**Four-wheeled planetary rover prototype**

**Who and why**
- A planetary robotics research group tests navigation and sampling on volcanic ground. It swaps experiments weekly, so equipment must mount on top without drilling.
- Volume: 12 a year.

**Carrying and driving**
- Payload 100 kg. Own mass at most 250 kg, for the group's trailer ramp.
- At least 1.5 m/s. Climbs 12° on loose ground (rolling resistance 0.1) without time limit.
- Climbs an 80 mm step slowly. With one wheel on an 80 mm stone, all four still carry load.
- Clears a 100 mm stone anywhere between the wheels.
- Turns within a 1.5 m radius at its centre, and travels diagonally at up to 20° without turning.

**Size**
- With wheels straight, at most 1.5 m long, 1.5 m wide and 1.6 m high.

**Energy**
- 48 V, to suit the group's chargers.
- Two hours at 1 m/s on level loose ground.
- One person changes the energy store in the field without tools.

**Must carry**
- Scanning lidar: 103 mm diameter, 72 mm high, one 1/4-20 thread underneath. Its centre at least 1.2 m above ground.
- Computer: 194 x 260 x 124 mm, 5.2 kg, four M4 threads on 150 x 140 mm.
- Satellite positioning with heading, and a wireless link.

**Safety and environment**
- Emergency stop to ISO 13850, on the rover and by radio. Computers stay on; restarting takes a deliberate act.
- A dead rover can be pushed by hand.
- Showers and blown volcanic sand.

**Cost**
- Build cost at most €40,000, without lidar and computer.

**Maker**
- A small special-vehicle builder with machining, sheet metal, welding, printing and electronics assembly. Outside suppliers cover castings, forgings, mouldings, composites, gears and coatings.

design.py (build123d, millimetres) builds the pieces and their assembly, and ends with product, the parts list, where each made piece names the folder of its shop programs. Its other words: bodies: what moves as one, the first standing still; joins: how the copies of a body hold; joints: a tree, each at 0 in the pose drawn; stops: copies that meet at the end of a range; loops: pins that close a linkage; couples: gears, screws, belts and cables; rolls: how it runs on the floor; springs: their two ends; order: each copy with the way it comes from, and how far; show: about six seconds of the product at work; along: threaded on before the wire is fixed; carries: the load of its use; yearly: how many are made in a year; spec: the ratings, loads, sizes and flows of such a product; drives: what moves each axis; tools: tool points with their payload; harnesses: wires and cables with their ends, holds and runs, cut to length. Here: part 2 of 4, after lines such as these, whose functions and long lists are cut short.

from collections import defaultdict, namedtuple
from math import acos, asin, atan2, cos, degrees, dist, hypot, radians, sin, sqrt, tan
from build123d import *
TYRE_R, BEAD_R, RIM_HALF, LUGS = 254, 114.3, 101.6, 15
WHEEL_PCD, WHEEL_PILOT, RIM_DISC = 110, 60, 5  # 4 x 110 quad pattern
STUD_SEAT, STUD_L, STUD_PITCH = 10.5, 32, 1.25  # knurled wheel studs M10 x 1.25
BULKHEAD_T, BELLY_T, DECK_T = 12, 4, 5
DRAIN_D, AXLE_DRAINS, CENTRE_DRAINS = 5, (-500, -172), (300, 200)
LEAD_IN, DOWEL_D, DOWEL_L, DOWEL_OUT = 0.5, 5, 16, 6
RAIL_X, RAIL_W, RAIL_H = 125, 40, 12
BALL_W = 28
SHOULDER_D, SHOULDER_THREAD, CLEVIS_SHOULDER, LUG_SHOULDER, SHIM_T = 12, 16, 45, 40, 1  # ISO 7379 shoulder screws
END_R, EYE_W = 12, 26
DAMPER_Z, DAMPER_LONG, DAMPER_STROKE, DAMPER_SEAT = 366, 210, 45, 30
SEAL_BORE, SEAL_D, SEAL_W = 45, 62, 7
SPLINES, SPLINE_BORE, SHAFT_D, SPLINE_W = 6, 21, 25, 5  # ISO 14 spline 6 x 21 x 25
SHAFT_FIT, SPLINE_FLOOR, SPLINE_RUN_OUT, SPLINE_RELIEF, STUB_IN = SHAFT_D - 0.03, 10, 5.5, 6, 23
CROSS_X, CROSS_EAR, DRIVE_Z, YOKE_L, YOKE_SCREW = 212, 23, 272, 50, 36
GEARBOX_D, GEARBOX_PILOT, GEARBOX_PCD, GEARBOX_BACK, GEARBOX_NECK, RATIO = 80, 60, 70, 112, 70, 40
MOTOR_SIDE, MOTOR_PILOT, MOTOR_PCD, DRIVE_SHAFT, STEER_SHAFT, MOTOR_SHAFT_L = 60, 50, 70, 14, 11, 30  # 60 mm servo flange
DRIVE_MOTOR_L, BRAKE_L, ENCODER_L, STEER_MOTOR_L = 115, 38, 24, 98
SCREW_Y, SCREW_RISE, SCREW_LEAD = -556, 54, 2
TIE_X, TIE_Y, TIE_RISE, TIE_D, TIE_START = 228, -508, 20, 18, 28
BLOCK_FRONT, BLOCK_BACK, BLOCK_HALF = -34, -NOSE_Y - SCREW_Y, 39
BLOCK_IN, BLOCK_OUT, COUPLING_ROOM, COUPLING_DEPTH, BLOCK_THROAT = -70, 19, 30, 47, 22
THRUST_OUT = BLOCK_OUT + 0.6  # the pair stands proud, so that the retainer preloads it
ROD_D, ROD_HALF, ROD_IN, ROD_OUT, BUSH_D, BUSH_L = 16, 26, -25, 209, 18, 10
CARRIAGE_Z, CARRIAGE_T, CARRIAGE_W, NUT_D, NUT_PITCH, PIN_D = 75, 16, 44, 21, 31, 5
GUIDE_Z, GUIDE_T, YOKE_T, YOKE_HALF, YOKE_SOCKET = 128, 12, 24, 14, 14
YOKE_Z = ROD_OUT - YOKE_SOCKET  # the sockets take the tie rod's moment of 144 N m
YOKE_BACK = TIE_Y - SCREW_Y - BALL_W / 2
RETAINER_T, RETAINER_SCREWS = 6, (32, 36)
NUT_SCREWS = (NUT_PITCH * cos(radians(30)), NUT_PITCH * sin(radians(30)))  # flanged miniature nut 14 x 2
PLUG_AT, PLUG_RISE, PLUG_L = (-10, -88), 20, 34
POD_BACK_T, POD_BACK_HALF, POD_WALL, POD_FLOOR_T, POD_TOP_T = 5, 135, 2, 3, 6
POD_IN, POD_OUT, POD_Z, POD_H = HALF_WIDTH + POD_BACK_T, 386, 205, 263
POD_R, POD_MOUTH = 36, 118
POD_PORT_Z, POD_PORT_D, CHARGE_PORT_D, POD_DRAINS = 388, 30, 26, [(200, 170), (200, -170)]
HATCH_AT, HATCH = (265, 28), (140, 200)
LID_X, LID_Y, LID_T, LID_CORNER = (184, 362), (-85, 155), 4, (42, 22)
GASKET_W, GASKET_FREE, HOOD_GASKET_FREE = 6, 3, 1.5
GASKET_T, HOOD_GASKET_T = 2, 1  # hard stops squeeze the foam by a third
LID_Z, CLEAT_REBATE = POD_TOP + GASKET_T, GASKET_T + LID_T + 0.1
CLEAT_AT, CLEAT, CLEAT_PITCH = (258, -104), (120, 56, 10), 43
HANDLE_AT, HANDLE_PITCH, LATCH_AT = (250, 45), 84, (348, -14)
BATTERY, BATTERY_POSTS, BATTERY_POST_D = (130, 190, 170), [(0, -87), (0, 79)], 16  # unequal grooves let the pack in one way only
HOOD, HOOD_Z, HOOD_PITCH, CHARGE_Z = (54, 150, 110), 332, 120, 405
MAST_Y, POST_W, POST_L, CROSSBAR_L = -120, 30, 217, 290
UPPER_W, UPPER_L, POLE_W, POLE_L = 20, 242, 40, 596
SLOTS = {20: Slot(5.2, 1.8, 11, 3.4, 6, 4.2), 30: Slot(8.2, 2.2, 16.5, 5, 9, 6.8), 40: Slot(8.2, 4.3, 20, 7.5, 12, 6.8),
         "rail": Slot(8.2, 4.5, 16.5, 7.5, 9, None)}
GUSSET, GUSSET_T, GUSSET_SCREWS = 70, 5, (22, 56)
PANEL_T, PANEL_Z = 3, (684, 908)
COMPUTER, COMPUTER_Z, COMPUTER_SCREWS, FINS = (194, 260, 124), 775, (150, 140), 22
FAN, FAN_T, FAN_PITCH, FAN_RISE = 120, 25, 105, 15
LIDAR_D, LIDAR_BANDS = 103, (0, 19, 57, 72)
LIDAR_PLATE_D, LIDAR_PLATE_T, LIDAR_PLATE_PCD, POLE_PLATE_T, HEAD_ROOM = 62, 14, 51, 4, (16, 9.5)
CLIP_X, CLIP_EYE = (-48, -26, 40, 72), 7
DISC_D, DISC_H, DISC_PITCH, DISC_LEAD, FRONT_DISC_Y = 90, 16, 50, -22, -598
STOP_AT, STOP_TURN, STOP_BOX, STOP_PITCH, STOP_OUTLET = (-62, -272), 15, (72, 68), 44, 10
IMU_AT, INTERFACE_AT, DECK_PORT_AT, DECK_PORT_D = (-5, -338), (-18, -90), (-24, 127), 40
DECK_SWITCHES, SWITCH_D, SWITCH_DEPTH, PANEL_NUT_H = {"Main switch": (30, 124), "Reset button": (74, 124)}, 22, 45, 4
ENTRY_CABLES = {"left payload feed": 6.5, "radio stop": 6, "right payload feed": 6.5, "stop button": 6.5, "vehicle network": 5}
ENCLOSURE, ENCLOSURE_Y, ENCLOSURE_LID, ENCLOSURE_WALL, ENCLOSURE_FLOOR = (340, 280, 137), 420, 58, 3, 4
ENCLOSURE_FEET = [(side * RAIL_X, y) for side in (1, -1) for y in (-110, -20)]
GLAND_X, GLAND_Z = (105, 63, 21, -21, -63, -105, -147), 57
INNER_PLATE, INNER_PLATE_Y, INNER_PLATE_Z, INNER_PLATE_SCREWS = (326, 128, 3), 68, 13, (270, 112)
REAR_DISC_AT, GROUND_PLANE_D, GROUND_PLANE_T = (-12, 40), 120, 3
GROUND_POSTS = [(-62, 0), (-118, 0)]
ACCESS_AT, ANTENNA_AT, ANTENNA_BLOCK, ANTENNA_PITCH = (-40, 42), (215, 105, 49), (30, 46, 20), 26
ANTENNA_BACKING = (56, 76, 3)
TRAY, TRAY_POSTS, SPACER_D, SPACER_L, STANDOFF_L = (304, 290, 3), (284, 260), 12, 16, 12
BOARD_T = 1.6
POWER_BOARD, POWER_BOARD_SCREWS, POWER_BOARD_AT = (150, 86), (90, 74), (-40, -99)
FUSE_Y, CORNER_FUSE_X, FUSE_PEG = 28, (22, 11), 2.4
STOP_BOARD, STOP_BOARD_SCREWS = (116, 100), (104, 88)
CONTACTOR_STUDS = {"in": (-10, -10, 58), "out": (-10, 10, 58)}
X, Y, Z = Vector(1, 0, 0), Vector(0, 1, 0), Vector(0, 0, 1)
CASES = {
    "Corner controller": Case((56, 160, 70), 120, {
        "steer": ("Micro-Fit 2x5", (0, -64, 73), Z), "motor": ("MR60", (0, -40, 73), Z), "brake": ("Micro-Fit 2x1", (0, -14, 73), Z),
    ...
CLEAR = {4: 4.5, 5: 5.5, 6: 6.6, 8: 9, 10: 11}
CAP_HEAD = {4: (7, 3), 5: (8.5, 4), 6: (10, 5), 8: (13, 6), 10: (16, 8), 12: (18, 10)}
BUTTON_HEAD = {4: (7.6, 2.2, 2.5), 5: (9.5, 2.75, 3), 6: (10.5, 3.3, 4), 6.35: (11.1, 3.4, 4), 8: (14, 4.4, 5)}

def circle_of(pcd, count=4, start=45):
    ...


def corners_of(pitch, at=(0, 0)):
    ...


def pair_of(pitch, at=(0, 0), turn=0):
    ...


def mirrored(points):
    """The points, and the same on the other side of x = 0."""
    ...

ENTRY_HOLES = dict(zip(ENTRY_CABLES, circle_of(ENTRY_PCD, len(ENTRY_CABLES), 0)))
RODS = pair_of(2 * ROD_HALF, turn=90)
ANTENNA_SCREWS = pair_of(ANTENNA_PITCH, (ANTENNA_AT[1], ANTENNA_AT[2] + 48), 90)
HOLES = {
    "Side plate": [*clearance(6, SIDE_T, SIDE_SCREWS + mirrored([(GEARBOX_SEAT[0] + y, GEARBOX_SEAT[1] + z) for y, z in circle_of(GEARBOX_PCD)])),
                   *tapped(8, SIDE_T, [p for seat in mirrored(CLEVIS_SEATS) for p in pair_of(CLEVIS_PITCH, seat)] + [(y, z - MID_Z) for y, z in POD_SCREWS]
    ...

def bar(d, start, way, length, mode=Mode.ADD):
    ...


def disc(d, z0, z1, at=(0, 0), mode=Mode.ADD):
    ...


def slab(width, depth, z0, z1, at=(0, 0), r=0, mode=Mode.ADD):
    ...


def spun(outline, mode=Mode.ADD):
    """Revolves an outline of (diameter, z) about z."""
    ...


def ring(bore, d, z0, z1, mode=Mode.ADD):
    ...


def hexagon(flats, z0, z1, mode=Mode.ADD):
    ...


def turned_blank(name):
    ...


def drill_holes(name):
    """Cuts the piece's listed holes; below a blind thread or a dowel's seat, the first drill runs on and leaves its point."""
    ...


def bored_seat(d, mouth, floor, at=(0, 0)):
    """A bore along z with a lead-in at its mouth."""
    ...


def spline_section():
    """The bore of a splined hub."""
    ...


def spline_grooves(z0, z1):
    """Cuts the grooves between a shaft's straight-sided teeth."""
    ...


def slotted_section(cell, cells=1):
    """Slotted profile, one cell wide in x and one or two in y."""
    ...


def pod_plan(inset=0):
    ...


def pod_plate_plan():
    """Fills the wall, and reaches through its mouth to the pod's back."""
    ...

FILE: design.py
def make_steering_yoke():
    eye, half = TIE_RISE - SCREW_RISE, YOKE_HALF
    low, high = eye - EYE_W / 2, eye + EYE_W / 2
    with BuildPart() as yoke:
        with BuildSketch() as plan:
            Polygon((-half, low), (YOKE_BACK, low), (YOKE_BACK, high), (half, high), (half, BLOCK_HALF), (-half, BLOCK_HALF), align=None)
            fillet([v for v in plan.vertices() if v.X < YOKE_BACK], 9)
        extrude(amount=YOKE_T)
        with BuildSketch(Plane.YZ.offset(half)) as ear:
            with Locations((eye, YOKE_T)):
                Rectangle(EYE_W, TIE_X - YOKE_Z - YOKE_T + END_R, align=(Align.CENTER, Align.MIN))
            fillet(ear.vertices().group_by(Axis.Y)[-1], END_R)
        extrude(amount=YOKE_BACK - half)
        for at in RODS:
            bored_seat(ROD_D, 0, YOKE_SOCKET, at)
        drill_holes("Steering yoke")
    return yoke.part


def make_bearing_retainer():
    with BuildPart() as plate:
        with BuildSketch():
            RectangleRounded(-2 * BLOCK_FRONT, 2 * BLOCK_HALF, 3)
            Circle(BLOCK_THROAT / 2, mode=Mode.SUBTRACT)
        extrude(amount=RETAINER_T)
        drill_holes("Bearing retainer")
    return plate.part


def make_tie_rod():
    with BuildPart() as rod:
        turned_blank("Tie rod")
        drill_holes("Tie rod")
    return rod.part


# ---------------------------------------------------------------- made pieces: electrics and pods

def make_tray():
    with BuildPart() as tray:
        slab(*TRAY[:2], 0, TRAY[2], r=6)
        drill_holes("Tray")
    return tray.part


def make_spacer():
    with BuildPart() as spacer:
        turned_blank("Spacer")
        drill_holes("Spacer")
    return spacer.part


def bare_board(size, screws, pegs=()):
    with BuildPart() as board:
        with BuildSketch():
            Rectangle(*size)
            with GridLocations(*screws, 2, 2):
                Circle(2.15, mode=Mode.SUBTRACT)
        extrude(amount=BOARD_T)
        for at in pegs:
            disc(FUSE_PEG, 0, BOARD_T, at, Mode.SUBTRACT)
    return board.part


def make_power_board():
    return bare_board(POWER_BOARD, POWER_BOARD_SCREWS, [(x, FUSE_Y) for x in CORNER_FUSE_X])


def make_stop_board():
    return bare_board(STOP_BOARD, STOP_BOARD_SCREWS)


def make_pod_wall():
    outside, inside = pod_plan(), pod_plan(POD_WALL)
    with BuildPart() as wall:
        extrude(outside, POD_H)
        extrude(inside, POD_H, mode=Mode.SUBTRACT)
        slab(4 * POD_WALL, 2 * POD_MOUTH, 0, POD_H, (POD_IN, 0), mode=Mode.SUBTRACT)
        bar(CHARGE_PORT_D, (POD_OUT, 0, CHARGE_Z - POD_Z), -X, POD_WALL, Mode.SUBTRACT)
        for y, z in pair_of(HOOD_PITCH, (0, HOOD_Z + HOOD[2] / 2 - POD_Z)):
            bar(CLEAR[4], (POD_OUT, y, z), -X, POD_WALL, Mode.SUBTRACT)
    return wall.part


def make_pod_back():
    with BuildPart() as plate:
        with BuildSketch():
            with Locations((0, POD_Z + POD_H / 2)):
                RectangleRounded(2 * POD_BACK_HALF, POD_H, 3)
            with Locations((0, POD_PORT_Z)):
                Circle(POD_PORT_D / 2, mode=Mode.SUBTRACT)
        extrude(amount=POD_BACK_T)
        drill_holes("Pod back")
    return plate.part


def make_pod_floor():
    plan = pod_plate_plan()
    with BuildPart() as plate:
        extrude(plan, POD_FLOOR_T)
        for at in POD_DRAINS:
            disc(DRAIN_D, 0, POD_FLOOR_T, at, Mode.SUBTRACT)
        drill_holes("Pod floor")
    return plate.part


def make_pod_top():
    plan = pod_plate_plan()
    with BuildPart() as plate:
        extrude(plan, POD_TOP_T)
        slab(*HATCH, 0, POD_TOP_T, HATCH_AT, 8, Mode.SUBTRACT)
        drill_holes("Pod top")
    return plate.part


def make_pod_lid():
    (inner, outer), (front, rear) = LID_X, LID_Y
    with BuildPart() as lid:
        with BuildSketch() as plan:
            Polygon((inner, front), (outer, front), (outer, rear - LID_CORNER[1]), (outer - LID_CORNER[0], rear), (inner, rear), align=None)
            fillet(plan.vertices(), 12)
        extrude(amount=LID_T)
        drill_holes("Pod lid")
    return lid.part


def make_battery_post():
    with BuildPart() as post:
        turned_blank("Battery post")
        drill_holes("Battery post")
    return post.part


def make_lid_cleat():
    with BuildPart() as cleat:
        slab(*CLEAT[:2], 0, CLEAT[2], r=6)
        chamfer(cleat.edges().group_by(Axis.Z)[-1], 2)
        with BuildSketch():
            with Locations((0, LID_Y[0] - CLEAT_AT[1] - 0.5)):
                Rectangle(*CLEAT[:2], align=(Align.CENTER, Align.MIN))
        extrude(amount=CLEAT_REBATE, mode=Mode.SUBTRACT)  # the lid's edge slides under it
        drill_holes("Lid cleat")
    return cleat.part


def make_charge_hood():
    """Lies on the pod's wall: z points outboard, y up."""
    deep, wide, high = HOOD
    with BuildPart() as hood:
        slab(wide, high, HOOD_GASKET_T, deep, r=8)
        chamfer(hood.edges().group_by(Axis.Z)[-1], 4)
        slab(wide - 8, high - 8, 0, deep - 5, r=4, mode=Mode.SUBTRACT)
        for at in pair_of(HOOD_PITCH):
            disc(14, 0, deep - 5, at)
            disc(5, 0, 10, at, Mode.SUBTRACT)  # M4 heat-set insert
        bar(30.4, (0, high / 2, deep / 2 - 2), -Y, 4, Mode.SUBTRACT)  # charging inlet
    return hood.part


# ---------------------------------------------------------------- made pieces: mast and deck equipment

def slotted_bar(name, cell, cells, length):
    section = slotted_section(cell, cells)
    with BuildPart() as profile:
        extrude(section, length)
        drill_holes(name)
    return profile.part


def make_mast_post():
    return slotted_bar("Mast post", POST_W, 2, POST_L)


def make_upper_post():
    return slotted_bar("Upper post", UPPER_W, 1, UPPER_L)


def make_lidar_pole():
    return slotted_bar("Lidar pole", POLE_W, 1, POLE_L)


def make_mast_crossbar():
    section = slotted_section(POST_W, 2)
    with BuildPart() as profile:
        extrude(section, CROSSBAR_L / 2, both=True)
        drill_holes("Mast crossbar")
    return profile.part


def make_computer_plate():
    with BuildPart() as plate:
        slab(2 * RAIL_X + 14, PANEL_Z[1] - PANEL_Z[0], 0, PANEL_T, (0, sum(PANEL_Z) / 2 - COMPUTER_Z), 4)
        drill_holes("Computer plate")
    return plate.part


def make_pole_plate():
    with BuildPart() as plate:
        disc(LIDAR_PLATE_D, 0, POLE_PLATE_T)
        drill_holes("Pole plate")
    return plate.part


def make_lidar_plate():
    """Is clamped to the lidar at the wanted heading; its pocket houses both middle screws' heads."""
    with BuildPart() as plate:
        disc(LIDAR_PLATE_D, 0, LIDAR_PLATE_T)
        disc(HEAD_ROOM[0], 0, HEAD_ROOM[1], mode=Mode.SUBTRACT)
        drill_holes("Lidar plate")
    return plate.part


def make_enclosure_plate():
    with BuildPart() as plate:
        slab(*INNER_PLATE[:2], 0, INNER_PLATE[2], r=6)
        drill_holes("Enclosure plate")
    return plate.part


def make_ground_plane():
    with BuildPart() as plate:
        with BuildSketch():
            Circle(GROUND_PLANE_D / 2)
            SlotCenterPoint((GROUND_POSTS[1][0] / 2, 0), GROUND_POSTS[1], 50)
            with Locations((0, DISC_LEAD)):
                Circle(7, mode=Mode.SUBTRACT)
        extrude(amount=GROUND_PLANE_T)
        drill_holes("Ground plane")
    return plate.part


def make_antenna_backing():
    with BuildPart() as plate:
        slab(*ANTENNA_BACKING[:2], 0, ANTENNA_BACKING[2], r=8)
        drill_holes("Antenna backing")
    return plate.part


def make_antenna_block():
    with BuildPart() as block:
        slab(*ANTENNA_BLOCK[:2], 0, ANTENNA_BLOCK[2], r=4)
        drill_holes("Antenna block")
    return block.part


# ---------------------------------------------------------------- bought pieces: running gear

def tyre_body(crown, shoulder, flank, foot):
    """Solid of revolution: tangent arcs from the crown through shoulder and flank to the foot, each as (radius, z)."""
    with BuildPart() as body:
        with BuildSketch(Plane.XZ):
            with BuildLine():
                tread = ThreePointArc((shoulder[0], -shoulder[1]), (crown, 0), shoulder)
                corner = TangentArc(shoulder, flank, tangent=tread % 1)
                sidewall = TangentArc(flank, foot, tangent=corner % 1)
                mirror([corner, sidewall], Plane.XZ)
                Polyline(foot, (BEAD_R, foot[1]), (BEAD_R, -foot[1]), (foot[0], -foot[1]))
            make_face()
        revolve(axis=Axis.Z)
    return body.part


def tyre_lug():
    """One curved lug of three blocks, from the crown out over the shoulder."""
    tops = tyre_body(TYRE_R, (245, 84), (190, 139), (152, 121))
    roots = tyre_body(TYRE_R - 8, (237, 80), (186, 135), (152, 119))
    with BuildPart() as notches:
        with BuildSketch(Plane.YZ.offset(200)):
            with Locations(Location((-12, 42, 0), (0, 0, -45)), (22, 101)):
                Rectangle(60, 8)
            with Locations(Location((10, 71, 0), (0, 0, 60))):
                Rectangle(34, 8)
        extrude(amount=60)
        add(roots, mode=Mode.SUBTRACT)
    with BuildPart() as lug:
        with BuildSketch(Plane.YZ.offset(160)):
            with BuildLine():
                leading = ThreePointArc((-76, 2), (0, 80), (14, 142))
                trailing = ThreePointArc((-44, 2), (28, 70), (36, 142))
                Line(leading @ 0, trailing @ 0)
                Line(leading @ 1, trailing @ 1)
            make_face()
        extrude(amount=100, dir=X)
        add(tops, mode=Mode.INTERSECT)
        add(notches.part, mode=Mode.SUBTRACT)
    return lug.part


def make_tyre():
    carcass = tyre_body(TYRE_R - 16, (230, 76), (180, 131), (131, RIM_HALF))
    air = [(2 * r, z) for r, z in ((228, 35), (220, 82), (203, 112), (175, 122), (150, 112), (134, RIM_HALF - 14), (BEAD_R - 5, RIM_HALF - 14))]
    lug = tyre_lug()
    other_hand = lug.mirror(Plane.XY)
    with BuildPart() as tyre:
        add(carcass)
        with PolarLocations(0, LUGS, 3):
            add(lug)
        with PolarLocations(0, LUGS, 3 + 180 / LUGS):
            add(other_hand)
        spun(air + [(d, -z) for d, z in air[::-1]], Mode.SUBTRACT)
    return tyre.part


def make_rim():
    wall, well = 4, 100
    outer = [(well, 45), (BEAD_R, 62), (BEAD_R, RIM_HALF), (128, RIM_HALF), (130, RIM_HALF + 4), (128, RIM_HALF + 8)]
    inner = [(124, RIM_HALF + 8), (122, RIM_HALF + wall), (BEAD_R, RIM_HALF + wall), (BEAD_R - wall, RIM_HALF), (BEAD_R - wall, 63), (well - wall, 46),
             (well - wall, RIM_DISC / 2), (WHEEL_PILOT / 2, RIM_DISC / 2)]
    half = [(2 * r, z) for r, z in outer + inner]
    with BuildPart() as rim:
        spun(half + [(d, -z) for d, z in half[::-1]])
        for at in circle_of(WHEEL_PCD):
            disc(CLEAR[10], -RIM_DISC, RIM_DISC, at, Mode.SUBTRACT)
        bar(9, (well - 3, 0, 32), (-2, 0, 1), 32)  # valve
    return rim.part


def rod_end(thread, head, width, ball, reach):
    """The eye's axis is z and the shank runs along x."""
    with BuildPart() as end:
        disc(head, -width / 2, width / 2)
        chamfer(end.edges().filter_by(GeomType.CIRCLE), 1)
        bar(thread, (head / 2 - 3, 0, 0), X, reach - head / 2 + 3)
        Sphere(ball / 2 + 0.05, mode=Mode.SUBTRACT)
    return end.part


def rod_end_ball(bore, ball):
    with BuildPart() as eye:
        Sphere(ball / 2)
        neck, face = bore + 3.5, bore + 6.5
        spacer = [(neck, sqrt(ball ** 2 - neck ** 2) / 2 - 0.1), (face, BALL_W / 2), (0, BALL_W / 2)]
        spun(spacer + [(d, -z) for d, z in spacer[::-1]])
        disc(bore, -BALL_W, BALL_W, mode=Mode.SUBTRACT)
    return eye.part


def make_rod_end():
    return rod_end(12, 38, 12.5, 27, 54)


def make_outer_rod_end():
    return rod_end(16, 38, 12.5, 27, 58)


def make_rod_end_ball():
    return rod_end_ball(12, 27)


def make_tie_end():
    return rod_end(10, 30, 10.5, 23, 48)


def make_tie_end_ball():
    return rod_end_ball(10, 23)


def damper_eye():
    bar(26, (-7, 0, 0), X, 14)
    bar(18.1, (-7, 0, 0), X, 14, Mode.SUBTRACT)


def make_damper_body():
    with BuildPart() as body:
        spun([(0, 11), (13, 11), (13, 20), (30, DAMPER_SEAT - 4), (50, DAMPER_SEAT - 4), (50, DAMPER_SEAT), (29, DAMPER_SEAT), (29, 112),
              (10.1, 112), (10.1, 106), (23.1, 106), (23.1, 36), (0, 36)])
        damper_eye()
    return body.part


def make_damper_rod():
    piston, buffer = DAMPER_LONG - 106, DAMPER_LONG - DAMPER_STROKE - 112
    with BuildPart() as rod:
        spun([(0, 11), (13, 11), (13, 20), (30, DAMPER_SEAT - 4), (13, DAMPER_SEAT - 4), (13, DAMPER_SEAT), (29, DAMPER_SEAT), (29, DAMPER_SEAT + 5),
              (22, buffer), (10, buffer), (10, piston), (23, piston), (23, piston + 8), (0, piston + 8)])
        damper_eye()
    return rod.part


def make_spring_retainer():
    with BuildPart() as retainer:
        ring(13.2, 50, DAMPER_SEAT - 4, DAMPER_SEAT)
        slab(13.2, 26, DAMPER_SEAT - 4, DAMPER_SEAT, (0, 13), mode=Mode.SUBTRACT)
    return retainer.part


def make_damper_bush():
    with BuildPart() as bush:
        spun([(12, 0), (18, 0), (18, 7.1), (22, 7.1), (22, BALL_W / 2), (12, BALL_W / 2)])
    return bush.part


def make_sleeve(bore, d, length):
    with BuildPart() as sleeve:
        ring(bore, d, 0, length)
    return sleeve.part


def make_inner_ring(bore, d, width):
    with BuildPart() as race:
        spun([(bore + 1, 0), (d, 0), (d, width), (bore + 1, width), (bore, width - 0.5), (bore, 0.5)])
    return race.part


def make_outer_ring(inner, d, width):
    """Outer ring with balls and seals, which lie 0.3 below its faces."""
    land = d - 0.3 * (d - inner)
    with BuildPart() as race:
        spun([(inner + 0.1, 0.3), (land, 0.3), (land, 0), (d - 1, 0), (d, 0.5), (d, width - 0.5), (d - 1, width), (land, width), (land, width - 0.3), (inner + 0.1, width - 0.3)])
    return race.part


def make_lip_seal():
    with BuildPart() as seal:
        spun([(SEAL_BORE + 2, 0), (SEAL_D, 0), (SEAL_D, SEAL_W), (SEAL_D - 4, SEAL_W), (SEAL_D - 4, 2), (SEAL_BORE + 5, 2), (SEAL_BORE + 5, 6),
              (SEAL_BORE, 6), (SEAL_BORE, 4)])
    return seal.part


def fork():
    """Fork of a universal joint: the cross lies at the origin, its pins along y, and the hub toward +z."""
    with BuildSketch(Plane.XZ) as ear:
        Circle(12)
        Rectangle(24, 32, align=(Align.CENTER, Align.MIN))
        Circle(7.05, mode=Mode.SUBTRACT)
    extrude(ear.sketch, 28, both=True)
    spun([(0, -13), (62, -13), (62, 16), (46, 32), (0, 32)], Mode.INTERSECT)
    slab(30, 38, -13, 22, mode=Mode.SUBTRACT)


def make_hub_yoke():
    section, relief = spline_section(), YOKE_L - SPLINE_RELIEF
    with BuildPart() as yoke:
        fork()
        spun([(0, 22), (28, 22), (40, 27), (40, YOKE_L), (0, YOKE_L)])
        spun([(0, relief - 1), (SPLINE_BORE - 1, relief - 1), (SHAFT_D, relief), (SHAFT_D, YOKE_L - 1), (SHAFT_D + 2, YOKE_L), (0, YOKE_L)], Mode.SUBTRACT)
        extrude(section, YOKE_L, mode=Mode.SUBTRACT)
        drill_holes("Hub yoke")
    return yoke.part


def make_cross():
    with BuildPart() as cross:
        Box(20, 20, 18)
        for way in (X, Y):
            bar(16, way * -18.9, way, 37.8)
            bar(14, way * -28, way, 56)
    return cross.part


def make_spline_yoke():
    with BuildPart() as yoke:
        fork()
        spun([(0, 26), (40, 26), (40, 46), (30, 46), (30, 52), (0, 52)])
        hexagon(19, 52, 130)  # sliding profile
    return yoke.part


def make_sleeve_yoke():
    with BuildPart() as yoke:
        fork()
        spun([(0, 26), (40, 26), (42, 34), (42, 84), (30, 87), (30, 118), (0, 118)])
        hexagon(19.1, 38, 118, Mode.SUBTRACT)
    return yoke.part


def make_shaft_boot():
    folds = [(d, 52 + 7 * k + z) for k in range(4) for d, z in ((36, 0), (44, 2.5), (44, 4.5))]
    with BuildPart() as boot:
        spun([(30, 46), (36, 46), *folds, (36, 80), (36, 85), (30.4, 85), (30.4, 80), (33, 79), (33, 53), (30, 52)])
    return boot.part


def make_gearbox():
    """The output face is z = 0; the motor flange looks along +x."""
    with BuildPart() as case:
        disc(GEARBOX_D - 1, GEARBOX_D / 2 - GEARBOX_BACK, 0)
        disc(GEARBOX_PILOT - 0.04, 0, 3)
        chamfer(case.edges().group_by(Axis.Z)[-1], LEAD_IN)
        slab(GEARBOX_D, GEARBOX_D, -GEARBOX_BACK - GEARBOX_D / 2, GEARBOX_D / 2 - GEARBOX_BACK, r=6)
        slab(GEARBOX_NECK, MOTOR_SIDE + 2, -GEARBOX_BACK - 31, 31 - GEARBOX_BACK, (GEARBOX_NECK / 2, 0))
        disc(25.1, -GEARBOX_BACK, 3, mode=Mode.SUBTRACT)
        disc(56, -60, -30, mode=Mode.SUBTRACT)
        disc(30.1, -30, 3, mode=Mode.SUBTRACT)
        bar(22.1, (GEARBOX_NECK, 0, -GEARBOX_BACK), -X, GEARBOX_NECK + 15, Mode.SUBTRACT)
        bar(41, (GEARBOX_NECK - 28, 0, -GEARBOX_BACK), -X, 20, Mode.SUBTRACT)
        bar(MOTOR_PILOT, (GEARBOX_NECK, 0, -GEARBOX_BACK), -X, 3.5, Mode.SUBTRACT)
        drill_holes("Gearbox")
    return case.part


def make_gearbox_output():
    with BuildPart() as shaft:
        spun([(0, 11.1 - GEARBOX_BACK), (25, 11.1 - GEARBOX_BACK), (25, -59.9), (55, -59.9), (55, -30.1), (30, -30.1), (30, 4), (SHAFT_FIT, 4), (SHAFT_FIT, 30),
              (SHAFT_D - 2, 31), (0, 31)])
        spline_grooves(4 + SPLINE_RUN_OUT, 31)
    return shaft.part


def make_gearbox_input():
    with BuildPart() as shaft:
        disc(22, 5, GEARBOX_NECK + 12)
        disc(40, 28.1, 47.9)
        disc(DRIVE_SHAFT, 5, MOTOR_SHAFT_L + 1, mode=Mode.SUBTRACT)
        slab(5, 9.3, 5, MOTOR_SHAFT_L + 1, (0, 4.65), mode=Mode.SUBTRACT)  # DIN 6885 key 5 x 5
    return shaft.part


def servo_frame(z0, z1):
    """Square motor frame, its corners relieved for the flange screws."""
    slab(MOTOR_SIDE, MOTOR_SIDE, z0, z1)
    for at in corners_of((MOTOR_SIDE, MOTOR_SIDE)):
        slab(22, 22, z0, z1, at, 4, Mode.SUBTRACT)


def servo_stator(length, shaft):
    servo_frame(-length, -6)
    slab(MOTOR_SIDE, MOTOR_SIDE, -6, 0, r=4)
    disc(MOTOR_PILOT - 0.04, 0, 3)
    disc(shaft + 0.1, 4 - length, 3, mode=Mode.SUBTRACT)
    disc(31, -68, -14, mode=Mode.SUBTRACT)
    for at in circle_of(MOTOR_PCD):
        disc(CLEAR[5], -6, 0, at, Mode.SUBTRACT)


def make_drive_motor():
    with BuildPart() as motor:
        servo_stator(DRIVE_MOTOR_L, DRIVE_SHAFT)
        disc(DRIVE_SHAFT + 0.1, -DRIVE_MOTOR_L, 0, mode=Mode.SUBTRACT)
        bar(16, (0, MOTOR_SIDE / 2, -30), Y, 6)
    return motor.part


def make_brake():
    with BuildPart() as brake:
        servo_frame(-BRAKE_L, 0)
        disc(DRIVE_SHAFT + 0.1, -BRAKE_L, 0, mode=Mode.SUBTRACT)
        bar(10, (0, MOTOR_SIDE / 2, -10), Y, 6)
        bar(10, (0, -MOTOR_SIDE / 2, -BRAKE_L / 2), -Y, 22)  # a quarter turn of this lever holds the brake off; drawn fixed
        slab(28, 14, -BRAKE_L / 2 - 2, 2 - BRAKE_L / 2, (0, -MOTOR_SIDE / 2 - 27), 3)
    return brake.part


def make_encoder():
    with BuildPart() as encoder:
        servo_frame(-ENCODER_L, 0)
        disc(DRIVE_SHAFT + 0.1, 4 - ENCODER_L, 0, mode=Mode.SUBTRACT)
        bar(12, (0, MOTOR_SIDE / 2, -10), Y, 6)
    return encoder.part


def make_rotor(shaft, tail, keyed=False):
    with BuildPart() as rotor:
        if keyed:
            slab(5, 9, 7, MOTOR_SHAFT_L - 1, (0, 4.5))
        disc(shaft, -tail, MOTOR_SHAFT_L)
        disc(30, -67.9, -14.1)
    return rotor.part


def make_steering_motor():
    with BuildPart() as motor:
        servo_stator(STEER_MOTOR_L, STEER_SHAFT)
        bar(17, (-MOTOR_SIDE / 2, PLUG_AT[0], PLUG_AT[1] - BLOCK_IN), -X, 14)  # M17 socket
    return motor.part


def make_steering_plug():
    """Stands on the motor's face; the cable leaves along x."""
    with BuildPart() as plug:
        spun([(17, 2), (27, 2), (27, 9), (24, 9), (24, PLUG_RISE + 10), (18, PLUG_RISE + 13), (0, PLUG_RISE + 13), (0, 14), (17, 14)])
        bar(19, (6, 0, PLUG_RISE), X, PLUG_L - 14)
        bar(15, (6, 0, PLUG_RISE), X, PLUG_L - 6)
        disc(17, 0, 14, mode=Mode.SUBTRACT)
    return plug.part


def make_coupling():
    with BuildPart() as coupling:
        spun([(STEER_SHAFT, 0), (25, 0), (25, 10), (21, 11), (21, 21), (25, 22), (25, 32), (8, 32), (8, 18), (STEER_SHAFT, 18)])
    return coupling.part


def make_ball_screw():
    """Rolled screw with machined ends; the helix is left plain"""
    with BuildPart() as screw:
        spun([(0, -38), (8, -38), (8, -8), (10, -8), (10, THRUST_OUT), (14, THRUST_OUT), (14, GUIDE_Z - 0.5), (8, GUIDE_Z - 0.5), (8, GUIDE_Z + 9), (0, GUIDE_Z + 9)])
    return screw.part


def make_ball_nut():
    with BuildPart() as nut:
        with BuildSketch():
            Circle(20)
            Rectangle(40, 26, mode=Mode.INTERSECT)
            with Locations(*corners_of(NUT_SCREWS)):
                Circle(CLEAR[5] / 2, mode=Mode.SUBTRACT)
        extrude(amount=-6)
        disc(NUT_D - 0.05, 0, CARRIAGE_T)
        disc(14.1, -6, CARRIAGE_T, mode=Mode.SUBTRACT)
    return nut.part


# ---------------------------------------------------------------- bought pieces: electrics and sensors

SOCKET_FACE = {"XT60": (19, 12), "MR60": (22, 12), "XT30": (14, 9), "RJ45": (18, 17), "SMA": (9, 9), "M12 8": (17, 17), "USB-C": (13, 8), "USB-A": (18, 10),
               "Micro-Fit 2x1": (10, 8), "Micro-Fit 2x2": (10, 10), "Micro-Fit 2x3": (13, 10), "Micro-Fit 2x4": (16, 10), "Micro-Fit 2x5": (19, 10),
               "Mini-Fit 2x1": (12, 8), "JST XA 2": (9, 8), "JST XA 6": (19, 8), "JST VH 2": (10, 10), "SB50": (39, 19), "pluggable 3.81 14": (13, 56)}
BATTERY_SOCKETS = {name: (kind, (0, y, BATTERY[2] + 3), Z)
                   for name, kind, y in (("payload", "XT30", -40), ("main", "SB50", -18), ("remote", "JST XA 2", 8), ("charge", "XT60", 30))}
COMPUTER_SOCKETS = {"vehicle": ("RJ45", (-45, 133, 75), Y), "lidar": ("RJ45", (-22, 133, 75), Y), "switch": ("RJ45", (72, 133, 75), Y),
                    "fan": ("Micro-Fit 2x1", (20, 133, 96), Y),
                    "supply": ("Mini-Fit 2x1", (-70, -133, 50), -Y), "imu": ("USB-A", (20, -133, 70), -Y), "spare": ("RJ45", (60, -133, 40), -Y)}


def add_sockets(sockets):
    for kind, at, out in sockets.values():
        with BuildSketch(Plane(at, x_dir=Y if abs(out.X) else X, z_dir=out)) as face:
            Rectangle(*SOCKET_FACE[kind])
        extrude(face.sketch, -3.5)


def sunk_screw(d, at):
    """The head of one of a bought unit's own screws, in its counterbore."""
    x, y, z = at
    disc(d + 1, z - 1.5, z, (x, y), Mode.SUBTRACT)
    disc(d, z - 1.5, z - 0.3, (x, y))
    disc(0.45 * d, z - 1.2, z, (x, y), Mode.SUBTRACT)


def make_case(name):
    width, depth, height = CASES[name].size
    with BuildPart() as case:
        slab(width, depth, 0, height, r=3)
        chamfer(case.edges().group_by(Axis.Z)[-1], 1.5)
        add_sockets(CASES[name].sockets)
        drill_holes(name)
    return case.part


def make_contactor():
    case = make_case("Contactor")
    with BuildPart() as contactor:
        add(case)
        for x, y, z in CONTACTOR_STUDS.values():  # M5 terminals
            disc(12, z - 3, z, (x, y))
            disc(5, z, z + 9, (x, y))
    return contactor.part


def make_inertial_sensor():
    case, (width, depth, _) = make_case("Inertial sensor"), CASES["Inertial sensor"].size
    with BuildPart() as sensor:
        add(case)
        slab(width + 8, depth + 8, 0, 3, r=5)
        drill_holes("Inertial sensor")
    return sensor.part


def make_access_point():
    case, height = make_case("Access point"), CASES["Access point"].size[2]
    with BuildPart() as radio:
        add(case)
        for x in (-16, 0, 16):
            slab(9, 5, height - 0.8, height, (x, -20), 2, Mode.SUBTRACT)  # lamp windows
    return radio.part


def make_deck_switch(keyed):
    """z = 0 is the deck's top."""
    with BuildPart() as switch:
        spun([(0, -SWITCH_DEPTH), (19, -SWITCH_DEPTH), (19, -14), (SWITCH_D, -14), (SWITCH_D, 0), (28, 0), (28, 2), (24, 4), (17, 4), (17, 3), (16, 3), (16, 4), (0, 4)])
        if keyed:
            slab(18, 3, 4, 22, r=1)
    return switch.part


def make_battery():
    with BuildPart() as pack:
        slab(*BATTERY[:2], 0, BATTERY[2], r=8)
        for _, y in BATTERY_POSTS:
            with BuildSketch():
                SlotCenterPoint((0, 1.2 * y), (0, y), BATTERY_POST_D + 0.6)
            extrude(amount=BATTERY[2], mode=Mode.SUBTRACT)
        chamfer(pack.edges().group_by(Axis.Z)[0], 3)
        add_sockets(BATTERY_SOCKETS)
        for at in pair_of(116, turn=90):  # lifting handles
            slab(96, 8, BATTERY[2], BATTERY[2] + 32, at)
            slab(80, 8, BATTERY[2], BATTERY[2] + 24, at, mode=Mode.SUBTRACT)
    return pack.part


def make_charge_inlet():
    with BuildPart() as inlet:
        slab(70, 40, 0, 7, r=5)
        chamfer(inlet.edges().group_by(Axis.Z)[-1], 2)
        spun([(0, 0), (30, 0), (30, -4.1), (31.2, -4.1), (30, -9), (30, -46), (0, -46)])
    return inlet.part


def make_lid_handle():
    with BuildPart() as handle:
        with BuildSketch(Plane.XZ) as side:
            Rectangle(HANDLE_PITCH + 14, 20, align=(Align.CENTER, Align.MIN))
            fillet(side.vertices().group_by(Axis.Y)[-1], 9)
            RectangleRounded(HANDLE_PITCH - 14, 30, 5, mode=Mode.SUBTRACT)
        extrude(amount=11, both=True)
        sunk_screw(6, (0, 0, 20))
        drill_holes("Lid handle")
    return handle.part


def make_wing_screw():
    with BuildPart() as screw:
        spun([(0, -12), (5, -12), (5, 0), (18, 0), (18, 3), (11, 7), (0, 7)])
        with BuildSketch(Plane.XZ):
            with Locations((0, 12)):
                SlotOverall(44, 14)
        extrude(amount=2, both=True)
    return screw.part


def make_thumb_screw(d, length):
    with BuildPart() as screw:
        shank(d, length)
        spun([(0, 0), (4 * d, 0), (4 * d, d - 1.5), (4 * d - 1, d - 1), (0, d - 1)])
    return screw.part

def make_computer():
    """Stands on its feet at z = 0; fins and fan look along +z, y is up."""
    width, height, depth = COMPUTER
    with BuildPart() as computer:
        slab(width, height, 4, depth - 10)
        with BuildSketch(Plane.XY.offset(depth - 10)):
            with GridLocations((width - 3.5) / (FINS - 1), 0, FINS, 1):
                Rectangle(3.5, height)
        extrude(amount=10)
        slab(141, 156, depth, depth + 1, (0, FAN_RISE + 3))
        disc(FAN - 4, depth, depth + 1, (0, FAN_RISE), Mode.SUBTRACT)  # the fan blows through here and along the fins
        for at in corners_of((FAN_PITCH, FAN_PITCH), (0, FAN_RISE)):
            disc(12, depth - 10, depth, at)
        for at in pair_of(142, (0, FAN_RISE + 3), 90):  # screws of the fan's plate
            disc(7, depth + 1, depth + 3, at)
            disc(3, depth + 1.5, depth + 3, at, Mode.SUBTRACT)
        for at in pair_of(width):
            slab(1.6, height, 76, 77.2, at, mode=Mode.SUBTRACT)  # seam between heat sink and case
        for at in corners_of(COMPUTER_SCREWS):
            disc(16, 0, 4, at)
        add_sockets(COMPUTER_SOCKETS)
        for x in (-72, 30):
            slab(32, 6, 69, 81, (x, height / 2 + 3))  # serial ports
        drill_holes("Computer")
    return computer.part


def make_fan():
    with BuildPart() as fan:
        slab(FAN, FAN, 0, FAN_T, r=6)
        disc(FAN - 4, 0, FAN_T, mode=Mode.SUBTRACT)
        slab(FAN - 2, 5, 0, 3)
        slab(5, FAN - 2, 0, 3)
        disc(42, 0, FAN_T - 2)
        with Locations((0, 0, 13)):
            with PolarLocations(36, 7):
                Box(36, 26, 1.5, rotation=(38, 0, 0))
        for at in corners_of((FAN_PITCH, FAN_PITCH)):
            disc(CLEAR[4], 0, FAN_T, at, Mode.SUBTRACT)
    return fan.part


def make_fan_guard():
    wire = 1.8
    with BuildPart() as guard:
        with BuildSketch():
            for turn in (45, -45):
                Rectangle(FAN_PITCH * sqrt(2), wire, rotation=turn)
            with GridLocations(FAN_PITCH, FAN_PITCH, 2, 2):
                Circle(4.5)
                Circle(CLEAR[4] / 2, mode=Mode.SUBTRACT)
        extrude(amount=wire)
        for d in range(18, FAN, 14):
            spun([(d + 2 * r, 2.2 + z) for r, z in circle_of(wire, 6, 0)])
    return guard.part


def make_lidar_base():
    with BuildPart() as base:
        disc(LIDAR_D, *LIDAR_BANDS[:2])
        chamfer(base.edges().group_by(Axis.Z)[0], 1.5)
        bar(13, (0, -45, 9), -Y, 14)  # cable outlet
        drill_holes("Lidar base")
    return base.part


def make_lidar_window():
    with BuildPart() as window:
        disc(LIDAR_D - 1.5, *LIDAR_BANDS[1:3])
    return window.part


def make_lidar_cap():
    with BuildPart() as cap:
        disc(LIDAR_D, *LIDAR_BANDS[2:])
        fillet(cap.edges().group_by(Axis.Z)[-1], 3)
    return cap.part


def make_strap():
    with BuildPart() as strap:
        slab(POLE_W + 9, POLE_W + 3, -10, 10, (3, 0), 3)
        slab(POLE_W + 6, POLE_W, -10, 10, (3, 0), 2, Mode.SUBTRACT)
        slab(12, 1.5, -10, 2, (-POLE_W / 2 - 4, -POLE_W / 2 - 0.75))
    return strap.part


def make_disc_antenna():
    with BuildPart() as antenna:
        disc(DISC_D, 0, DISC_H)
        fillet(antenna.edges().group_by(Axis.Z)[-1], 4)
        for at in pair_of(DISC_PITCH, (0, DISC_LEAD)):
            sunk_screw(4, (*at, DISC_H))
        drill_holes("Disc antenna")
    return antenna.part


def make_rod_antenna_base():
    with BuildPart() as base:
        disc(50, 0, 73)
        chamfer(base.edges().filter_by(GeomType.CIRCLE), 2)
        slab(12, 22, 25, 71, (-19, 0))
        disc(42.1, 66, 73, mode=Mode.SUBTRACT)
        drill_holes("Rod antenna base")
    return base.part


def make_rod_antenna():
    with BuildPart() as radome:
        disc(42, 66, 368)
        fillet(radome.edges().group_by(Axis.Z)[-1], 4)
    return radome.part


def make_stop_base():
    with BuildPart() as base:
        slab(*STOP_BOX, 0, 22, r=5)
        drill_holes("Stop base")
    return base.part


def make_stop_cover():
    with BuildPart() as cover:
        slab(*STOP_BOX, 22, 62, r=5)
        fillet(cover.edges().group_by(Axis.Z)[-1], 3)
        disc(28, 62, 68)
        for at in corners_of([side - 16 for side in STOP_BOX]):
            sunk_screw(6, (*at, 62))
        bar(13, (-STOP_BOX[0] / 2, 0, 34), -X, STOP_OUTLET)
    return cover.part


def make_stop_button():
    with BuildPart() as button:
        spun([(0, 68), (22, 68), (26, 76), (35, 78), (35, 85), (30, 89), (16, 91), (0, 91)])
    return button.part


def make_enclosure():
    width, depth, height = ENCLOSURE
    wall = ENCLOSURE_WALL
    with BuildPart() as box:
        slab(width, depth, 0, height, r=6)
        slab(width + 4, depth + 4, height - 6, height, r=8)
        slab(width - 2 * wall, depth - 2 * wall, ENCLOSURE_FLOOR, height, r=3, mode=Mode.SUBTRACT)
        for at in mirrored([(width / 2, y) for y in (-115, -95, 45, 65)]):
            slab(4, 3, height - 50, height - 6, at)  # ribs under the rim
        for at in corners_of(INNER_PLATE_SCREWS, (0, INNER_PLATE_Y)):
            disc(12, ENCLOSURE_FLOOR, INNER_PLATE_Z, at)
            disc(4, INNER_PLATE_Z - 10.5, INNER_PLATE_Z, at, Mode.SUBTRACT)
        for at in ENCLOSURE_FEET:
            disc(CLEAR[6], 0, ENCLOSURE_FLOOR, at, Mode.SUBTRACT)
        for x in GLAND_X:
            bar(16.2, (x, -depth / 2, GLAND_Z), Y, wall, Mode.SUBTRACT)
        for screw, points in ((4, pair_of(CASES["Access point"].pitch, ACCESS_AT)), (5, ANTENNA_SCREWS)):
            for y, z in points:
                bar(CLEAR[screw], (width / 2, y, z), -X, wall, Mode.SUBTRACT)
    return box.part


def make_enclosure_lid():
    width, depth = ENCLOSURE[0] + 4, ENCLOSURE[1] + 4
    with BuildPart() as lid:
        slab(width, depth, 0, ENCLOSURE_LID, r=8)
        fillet(lid.edges().group_by(Axis.Z)[-1], 3)
        chamfer(lid.edges().group_by(Axis.Z)[0], 1)
        slab(width - 8, depth - 8, 0, ENCLOSURE_LID - ENCLOSURE_WALL, r=4, mode=Mode.SUBTRACT)
        for way in (1, -1):
            with BuildSketch(Plane.YZ.offset(90), Plane.YZ.offset(-130)):  # four latches
                Polygon(*[(way * (depth / 2 + y), z) for y, z in ((-1, 8), (-1, 3), (0.1, 3), (0.1, -6), (-0.7, -6), (0.1, -10), (0.1, -30), (2.5, -30), (2.5, 5))][::way], align=None)
            extrude(amount=40, dir=X)
        for x, y in GROUND_POSTS:
            disc(CLEAR[4], 0, ENCLOSURE_LID, (REAR_DISC_AT[0] + x, REAR_DISC_AT[1] + y), Mode.SUBTRACT)
        disc(12, 0, ENCLOSURE_LID, (REAR_DISC_AT[0], REAR_DISC_AT[1] + DISC_LEAD), Mode.SUBTRACT)
    return lid.part


# ---------------------------------------------------------------- bought pieces: fittings and fasteners

def make_gusset():
    with BuildPart() as bracket:
        with BuildSketch(Plane.YZ):
            Polygon((0, 0), (0, GUSSET), (-GUSSET_T - 1, GUSSET), (-GUSSET, GUSSET_T + 1), (-GUSSET, 0), align=None)
        extrude(amount=14, both=True)
        slab(22, GUSSET, GUSSET_T, GUSSET, (0, -GUSSET / 2 - GUSSET_T), mode=Mode.SUBTRACT)
        for along in GUSSET_SCREWS:
            disc(CLEAR[6], 0, GUSSET_T, (0, -along), Mode.SUBTRACT)
            bar(CLEAR[6], (0, 0, along), -Y, GUSSET_T, Mode.SUBTRACT)
    return bracket.part


def make_t_nut(cell):
    """z = 0 is the profile's face; the slot runs along x."""
    slot, bottom = SLOTS[cell], 0.4 + HOLES[f"T-nut {cell}"][0].depth
    wing = slot.width / 2 - 0.6
    flank = [(slot.mouth / 2 - 0.15, -0.4), (slot.mouth / 2 - 0.15, -slot.lip), (wing, -slot.lip), (wing, -slot.neck), (wing - bottom + slot.neck, -bottom)]
    with BuildPart() as nut:
        with BuildSketch(Plane.YZ):
            Polygon(*[(-y, z) for y, z in flank], *flank[::-1], align=None)
        extrude(amount=8, both=True)
        drill_holes(f"T-nut {cell}")
    return nut.part


def make_gland(bore):
    with BuildPart() as gland:
        spun([(0, -8), (16, -8), (16, 0), (15.2, 0), (15.2, 5.5), (21.2, 5.5), (21.2, 19), (15.2, 25), (0, 25)])
        hexagon(19, 0, 3.5)
        disc(bore, -8, 25, mode=Mode.SUBTRACT)
    return gland.part


def make_cable_entry():
    """z = 0 is the deck's top."""
    with BuildPart() as entry:
        spun([(0, -DECK_T - 4), (DECK_PORT_D - 1, -DECK_T - 4), (DECK_PORT_D + 1, -DECK_T), (DECK_PORT_D - 0.2, -DECK_T), (DECK_PORT_D - 0.2, 0),
              (DECK_PORT_D + 6, 0), (DECK_PORT_D + 6, 4), (DECK_PORT_D + 2, 6), (0, 6)])
        for d, at in zip(ENTRY_CABLES.values(), ENTRY_HOLES.values()):
            disc(d + 0.2, -DECK_T - 4, 6, at, Mode.SUBTRACT)
    return entry.part


def make_gasket(opening, r=8, width=GASKET_W, thickness=GASKET_FREE):
    with BuildPart() as gasket:
        slab(*[side + 2 * width for side in opening], 0, thickness, r=r + width)
        slab(*opening, 0, thickness, r=r, mode=Mode.SUBTRACT)
    return gasket.part


def make_cable_clip():
    """z = 0 is the profile's face; the slot runs along x and the cable along y."""
    slot = SLOTS[POST_W]
    flank = [(slot.mouth / 2 - 0.1, 0), (slot.mouth / 2 - 0.1, -slot.lip), (slot.mouth / 2 + 0.4, -slot.lip), (slot.mouth / 2 - 0.6, -slot.neck)]
    with BuildPart() as clip:
        with BuildSketch(Plane.YZ):
            Polygon(*[(-y, z) for y, z in flank], *flank[::-1], align=None)
        extrude(amount=5, both=True)
        slab(10, 14, 0, CLIP_EYE)
        bar(10, (0, -7, CLIP_EYE), Y, 14)
        bar(5.8, (0, -7, CLIP_EYE), Y, 14, Mode.SUBTRACT)
    return clip.part


def make_grommet(bore, hole, wall):
    with BuildPart() as grommet:
        spun([(bore, -2), (hole + 5, -2), (hole + 5, 0), (hole, 0), (hole, wall), (hole + 3, wall), (hole, wall + 2), (bore, wall + 2)])
    return grommet.part


def shank(d, length):
    spun([(0, -length), (d - 1, -length), (d, 0.5 - length), (d, 0), (0, 0)])


def make_cap_screw(d, length):
    head, key = CAP_HEAD[d]
    with BuildPart() as screw:
        shank(d, length)
        spun([(0, 0), (head, 0), (head, 0.9 * d), (head - 0.18 * d, d), (0, d)])
        hexagon(key, 0.45 * d, d, Mode.SUBTRACT)
    return screw.part


def make_button_screw(d, length):
    head, high, key = BUTTON_HEAD[d]
    with BuildPart() as screw:
        shank(d, length)
        spun([(0, 0), (head, 0), (head, 0.15 * high), (0.9 * head, 0.4 * high), (0.7 * head, 0.75 * high), (0.46 * head, high), (0, high)])
        hexagon(key, 0.4 * high, high, Mode.SUBTRACT)
    return screw.part


def make_shoulder_screw(length):
    tip = -length - SHOULDER_THREAD
    with BuildPart() as screw:
        spun([(0, tip), (9, tip), (10, tip + 0.5), (10, -length), (SHOULDER_D - 0.6, -length), (SHOULDER_D - 0.03, 0.3 - length), (SHOULDER_D - 0.03, 0),
              (18, 0), (18, 8), (16, 9), (0, 9)])
        hexagon(6, 4, 9, Mode.SUBTRACT)
    return screw.part


def make_wheel_stud():
    with BuildPart() as stud:
        shank(10, STUD_L)
        spun([(0, -10), (10, -10), (STUD_SEAT + 0.08, -9), (STUD_SEAT + 0.08, 0), (17, 0), (17, 3), (15, 4), (0, 4)])
    return stud.part


def make_flange_nut(height):
    with BuildPart() as nut:
        hexagon(15, 0, height)
        spun([(0, 0), (21.8, 0), (21.8, 1.5), (14, 3.5), (0, 3.5)])
        disc(10, 0, height, mode=Mode.SUBTRACT)
    return nut.part


def make_dowel():
    with BuildPart() as pin:
        disc(DOWEL_D, 0, DOWEL_L)
        chamfer(pin.edges().filter_by(GeomType.CIRCLE), LEAD_IN)
    return pin.part


def make_set_screw():
    with BuildPart() as screw:
        shank(6, 8)
        hexagon(3, -3, 0, Mode.SUBTRACT)
    return screw.part


def make_plain_nut(d, flats, height):
    with BuildPart() as nut:
        hexagon(flats, 0, height)
        disc(d, 0, height, mode=Mode.SUBTRACT)
    return nut.part


def make_lock_nut(d, flats, body, high):
    with BuildPart() as nut:
        hexagon(flats, 0, body)
        spun([(0, body), (0.94 * flats, body), (0.8 * flats, high), (0, high)])
        disc(d, 0, high, mode=Mode.SUBTRACT)
    return nut.part


def make_spring_pin():
    """As fitted; it is 0.3 larger when free."""
    with BuildPart() as pin:
        disc(PIN_D + 0.04, 0, 40)
        chamfer(pin.edges().filter_by(GeomType.CIRCLE), 0.5)
        disc(PIN_D / 2, 0, 40, mode=Mode.SUBTRACT)
    return pin.part


def make_hole_plug():
    with BuildPart() as plug:
        spun([(0, -7), (7.2, -7), (8.08, -6), (8.08, 0), (10.5, 0), (9.5, 1.2), (0, 1.2)])
    return plug.part


def make_insert():
    with BuildPart() as insert:
        ring(4, 5, -8, 0)
    return insert.part


# ---------------------------------------------------------------- where everything goes, in the order of assembly
# Screws in metal threads, but for those of lids, hatch and enclosure, are set with medium thread locker; those of the steering and suspension are of class 10.9.
# Bolts through rod ends are tightened to 45 N m (M10) and 60 N m (M12), pivot nuts to 35 N m and wheel nuts to 45 N m.
# The screws of the bearing retainers, which stand off their blocks, are tightened crosswise to 1.5 N m.
# Screws that clamp the polycarbonate enclosure are tightened to 1 N m and set in neutral-cure sealant.
# Deck, noses, side plates and bellies are bedded in sealant.

PLACES, BODIES, PLACE_OF = defaultdict(list), defaultdict(list, chassis=[]), {}
GROUPS, STEPS, JOINS, JOINTS, LOOPS, COUPLES, STOPS, SPRINGS, DRIVES, WHEELS = ([] for _ in range(10))
CORNERS = {}
AXLES = {"front": (Rot(0, 0, 0), ("left", "right")), "rear": (Rot(0, 0, 180), ("right", "left"))}


def frame(origin, z, x=None):
    return Plane(origin, x_dir=x, z_dir=z).location


def point(place, at=(0, 0, 0)):
    return [round(v, 4) for v in (place * Pos(*at)).position]


def way(place, along=Z):
    return [round(v, 6) for v in (place * Pos(along)).position - place.position]


def up(points, z):
    return [Pos(x, y, z) for x, y in points]


def down(points, z):
    return [Pos(x, y, z) * Rot(180, 0, 0) for x, y in points]


class Bench:
    """A sub-assembly. Places and directions are given in its own frame."""

    def __init__(self, name=None, origin=Location(), body="chassis"):
        self.name, self.origin, self.body, self.steps = name, origin, body, [] if name else STEPS

    def seen_from(self, origin):
        """The same sub-assembly, with places given in another frame."""
        view = Bench(self.name, origin, self.body)
        view.steps = self.steps
        return view

    def unit(self, parts, source=None, travel=40):
        """Puts several (piece, place, body) in one step; they come along the first one's z unless a source is given."""
        names = []
        for piece, place, body in parts:
            PLACES[piece].append(self.origin * place)
            names.append(f"{piece}-{len(PLACES[piece])}")
            PLACE_OF[names[-1]] = PLACES[piece][-1]
            BODIES[body or self.body].append(names[-1])
        self.step(names, way(self.origin * parts[0][1]) if source is None else way(self.origin, source), travel)
        return names

    def step(self, names, source, travel):
        self.steps.append({"put": names, "from": source, "travel": travel} if self.steps else {"put": names})

    def then(self, move):
        """The last step's way in has one more straight move, further out."""
        last = self.steps[-1]
        travel = last.pop("travel")
        last["path"] = [[v * travel for v in last.pop("from")], way(self.origin, move)]

    def many(self, piece, places, source=None, travel=40, body=None, **joins):
        names = self.unit([(piece, place, body) for place in places], source, travel)
        JOINS.extend([name, other, how] for name in names for how, other in joins.items())
        return names

    def put(self, piece, place=Location(), source=None, travel=40, body=None, **joins):
        return self.many(piece, [place], source, travel, body, **joins)[0]

    def screws(self, head, d, length, places, body=None, travel=None):
        return self.many(f"{head} screw M{d}x{length}", places, travel=travel or length + 1, body=body)

    def sealed_screws(self, d, length, places):
        self.many(f"Sealing washer M{d}", places, travel=5)
        self.screws("Button", d, length, [place * Pos(0, 0, 1) for place in places])

    def take(self, other, source=Z, travel=60):
        GROUPS.append({"group": other.name, "steps": other.steps})
        self.step(["@" + other.name], way(self.origin, source), travel)

    def bearing(self, name, place, turning, source, travel, seat=None, shaft=None):
        outer, inner = self.unit([(f"{name} outer", place, None), (f"{name} inner", place, turning)], source, travel)
        JOINS.extend([a, b, "press"] for a, b in ((outer, seat), (inner, shaft)) if b)
        return inner

    def rod_end(self, piece, nut, place, tube_start, nut_height, ball_body):
        end = Bench(f"{piece.lower()} {len(PLACES[piece]) + 1}", self.origin * place, self.body)
        end.unit([(piece, Location(), None), (f"{piece} ball", Location(), ball_body)])
        end.put(nut, frame((tube_start - nut_height, 0, 0), X, Y), travel=32)
        self.take(end, Vector(way(place, -X)), 30)


def joint(name, kind, on, moves, place, axis=Z, **more):
    JOINTS.append({"name": name, "type": kind, "on": on, "moves": moves, "at": point(place), "axis": way(place, axis), **more})


def loop(first, second, place, axis=Z, **more):
    LOOPS.append({"between": [first, second], "at": point(place), "axis": way(place, axis), **more})
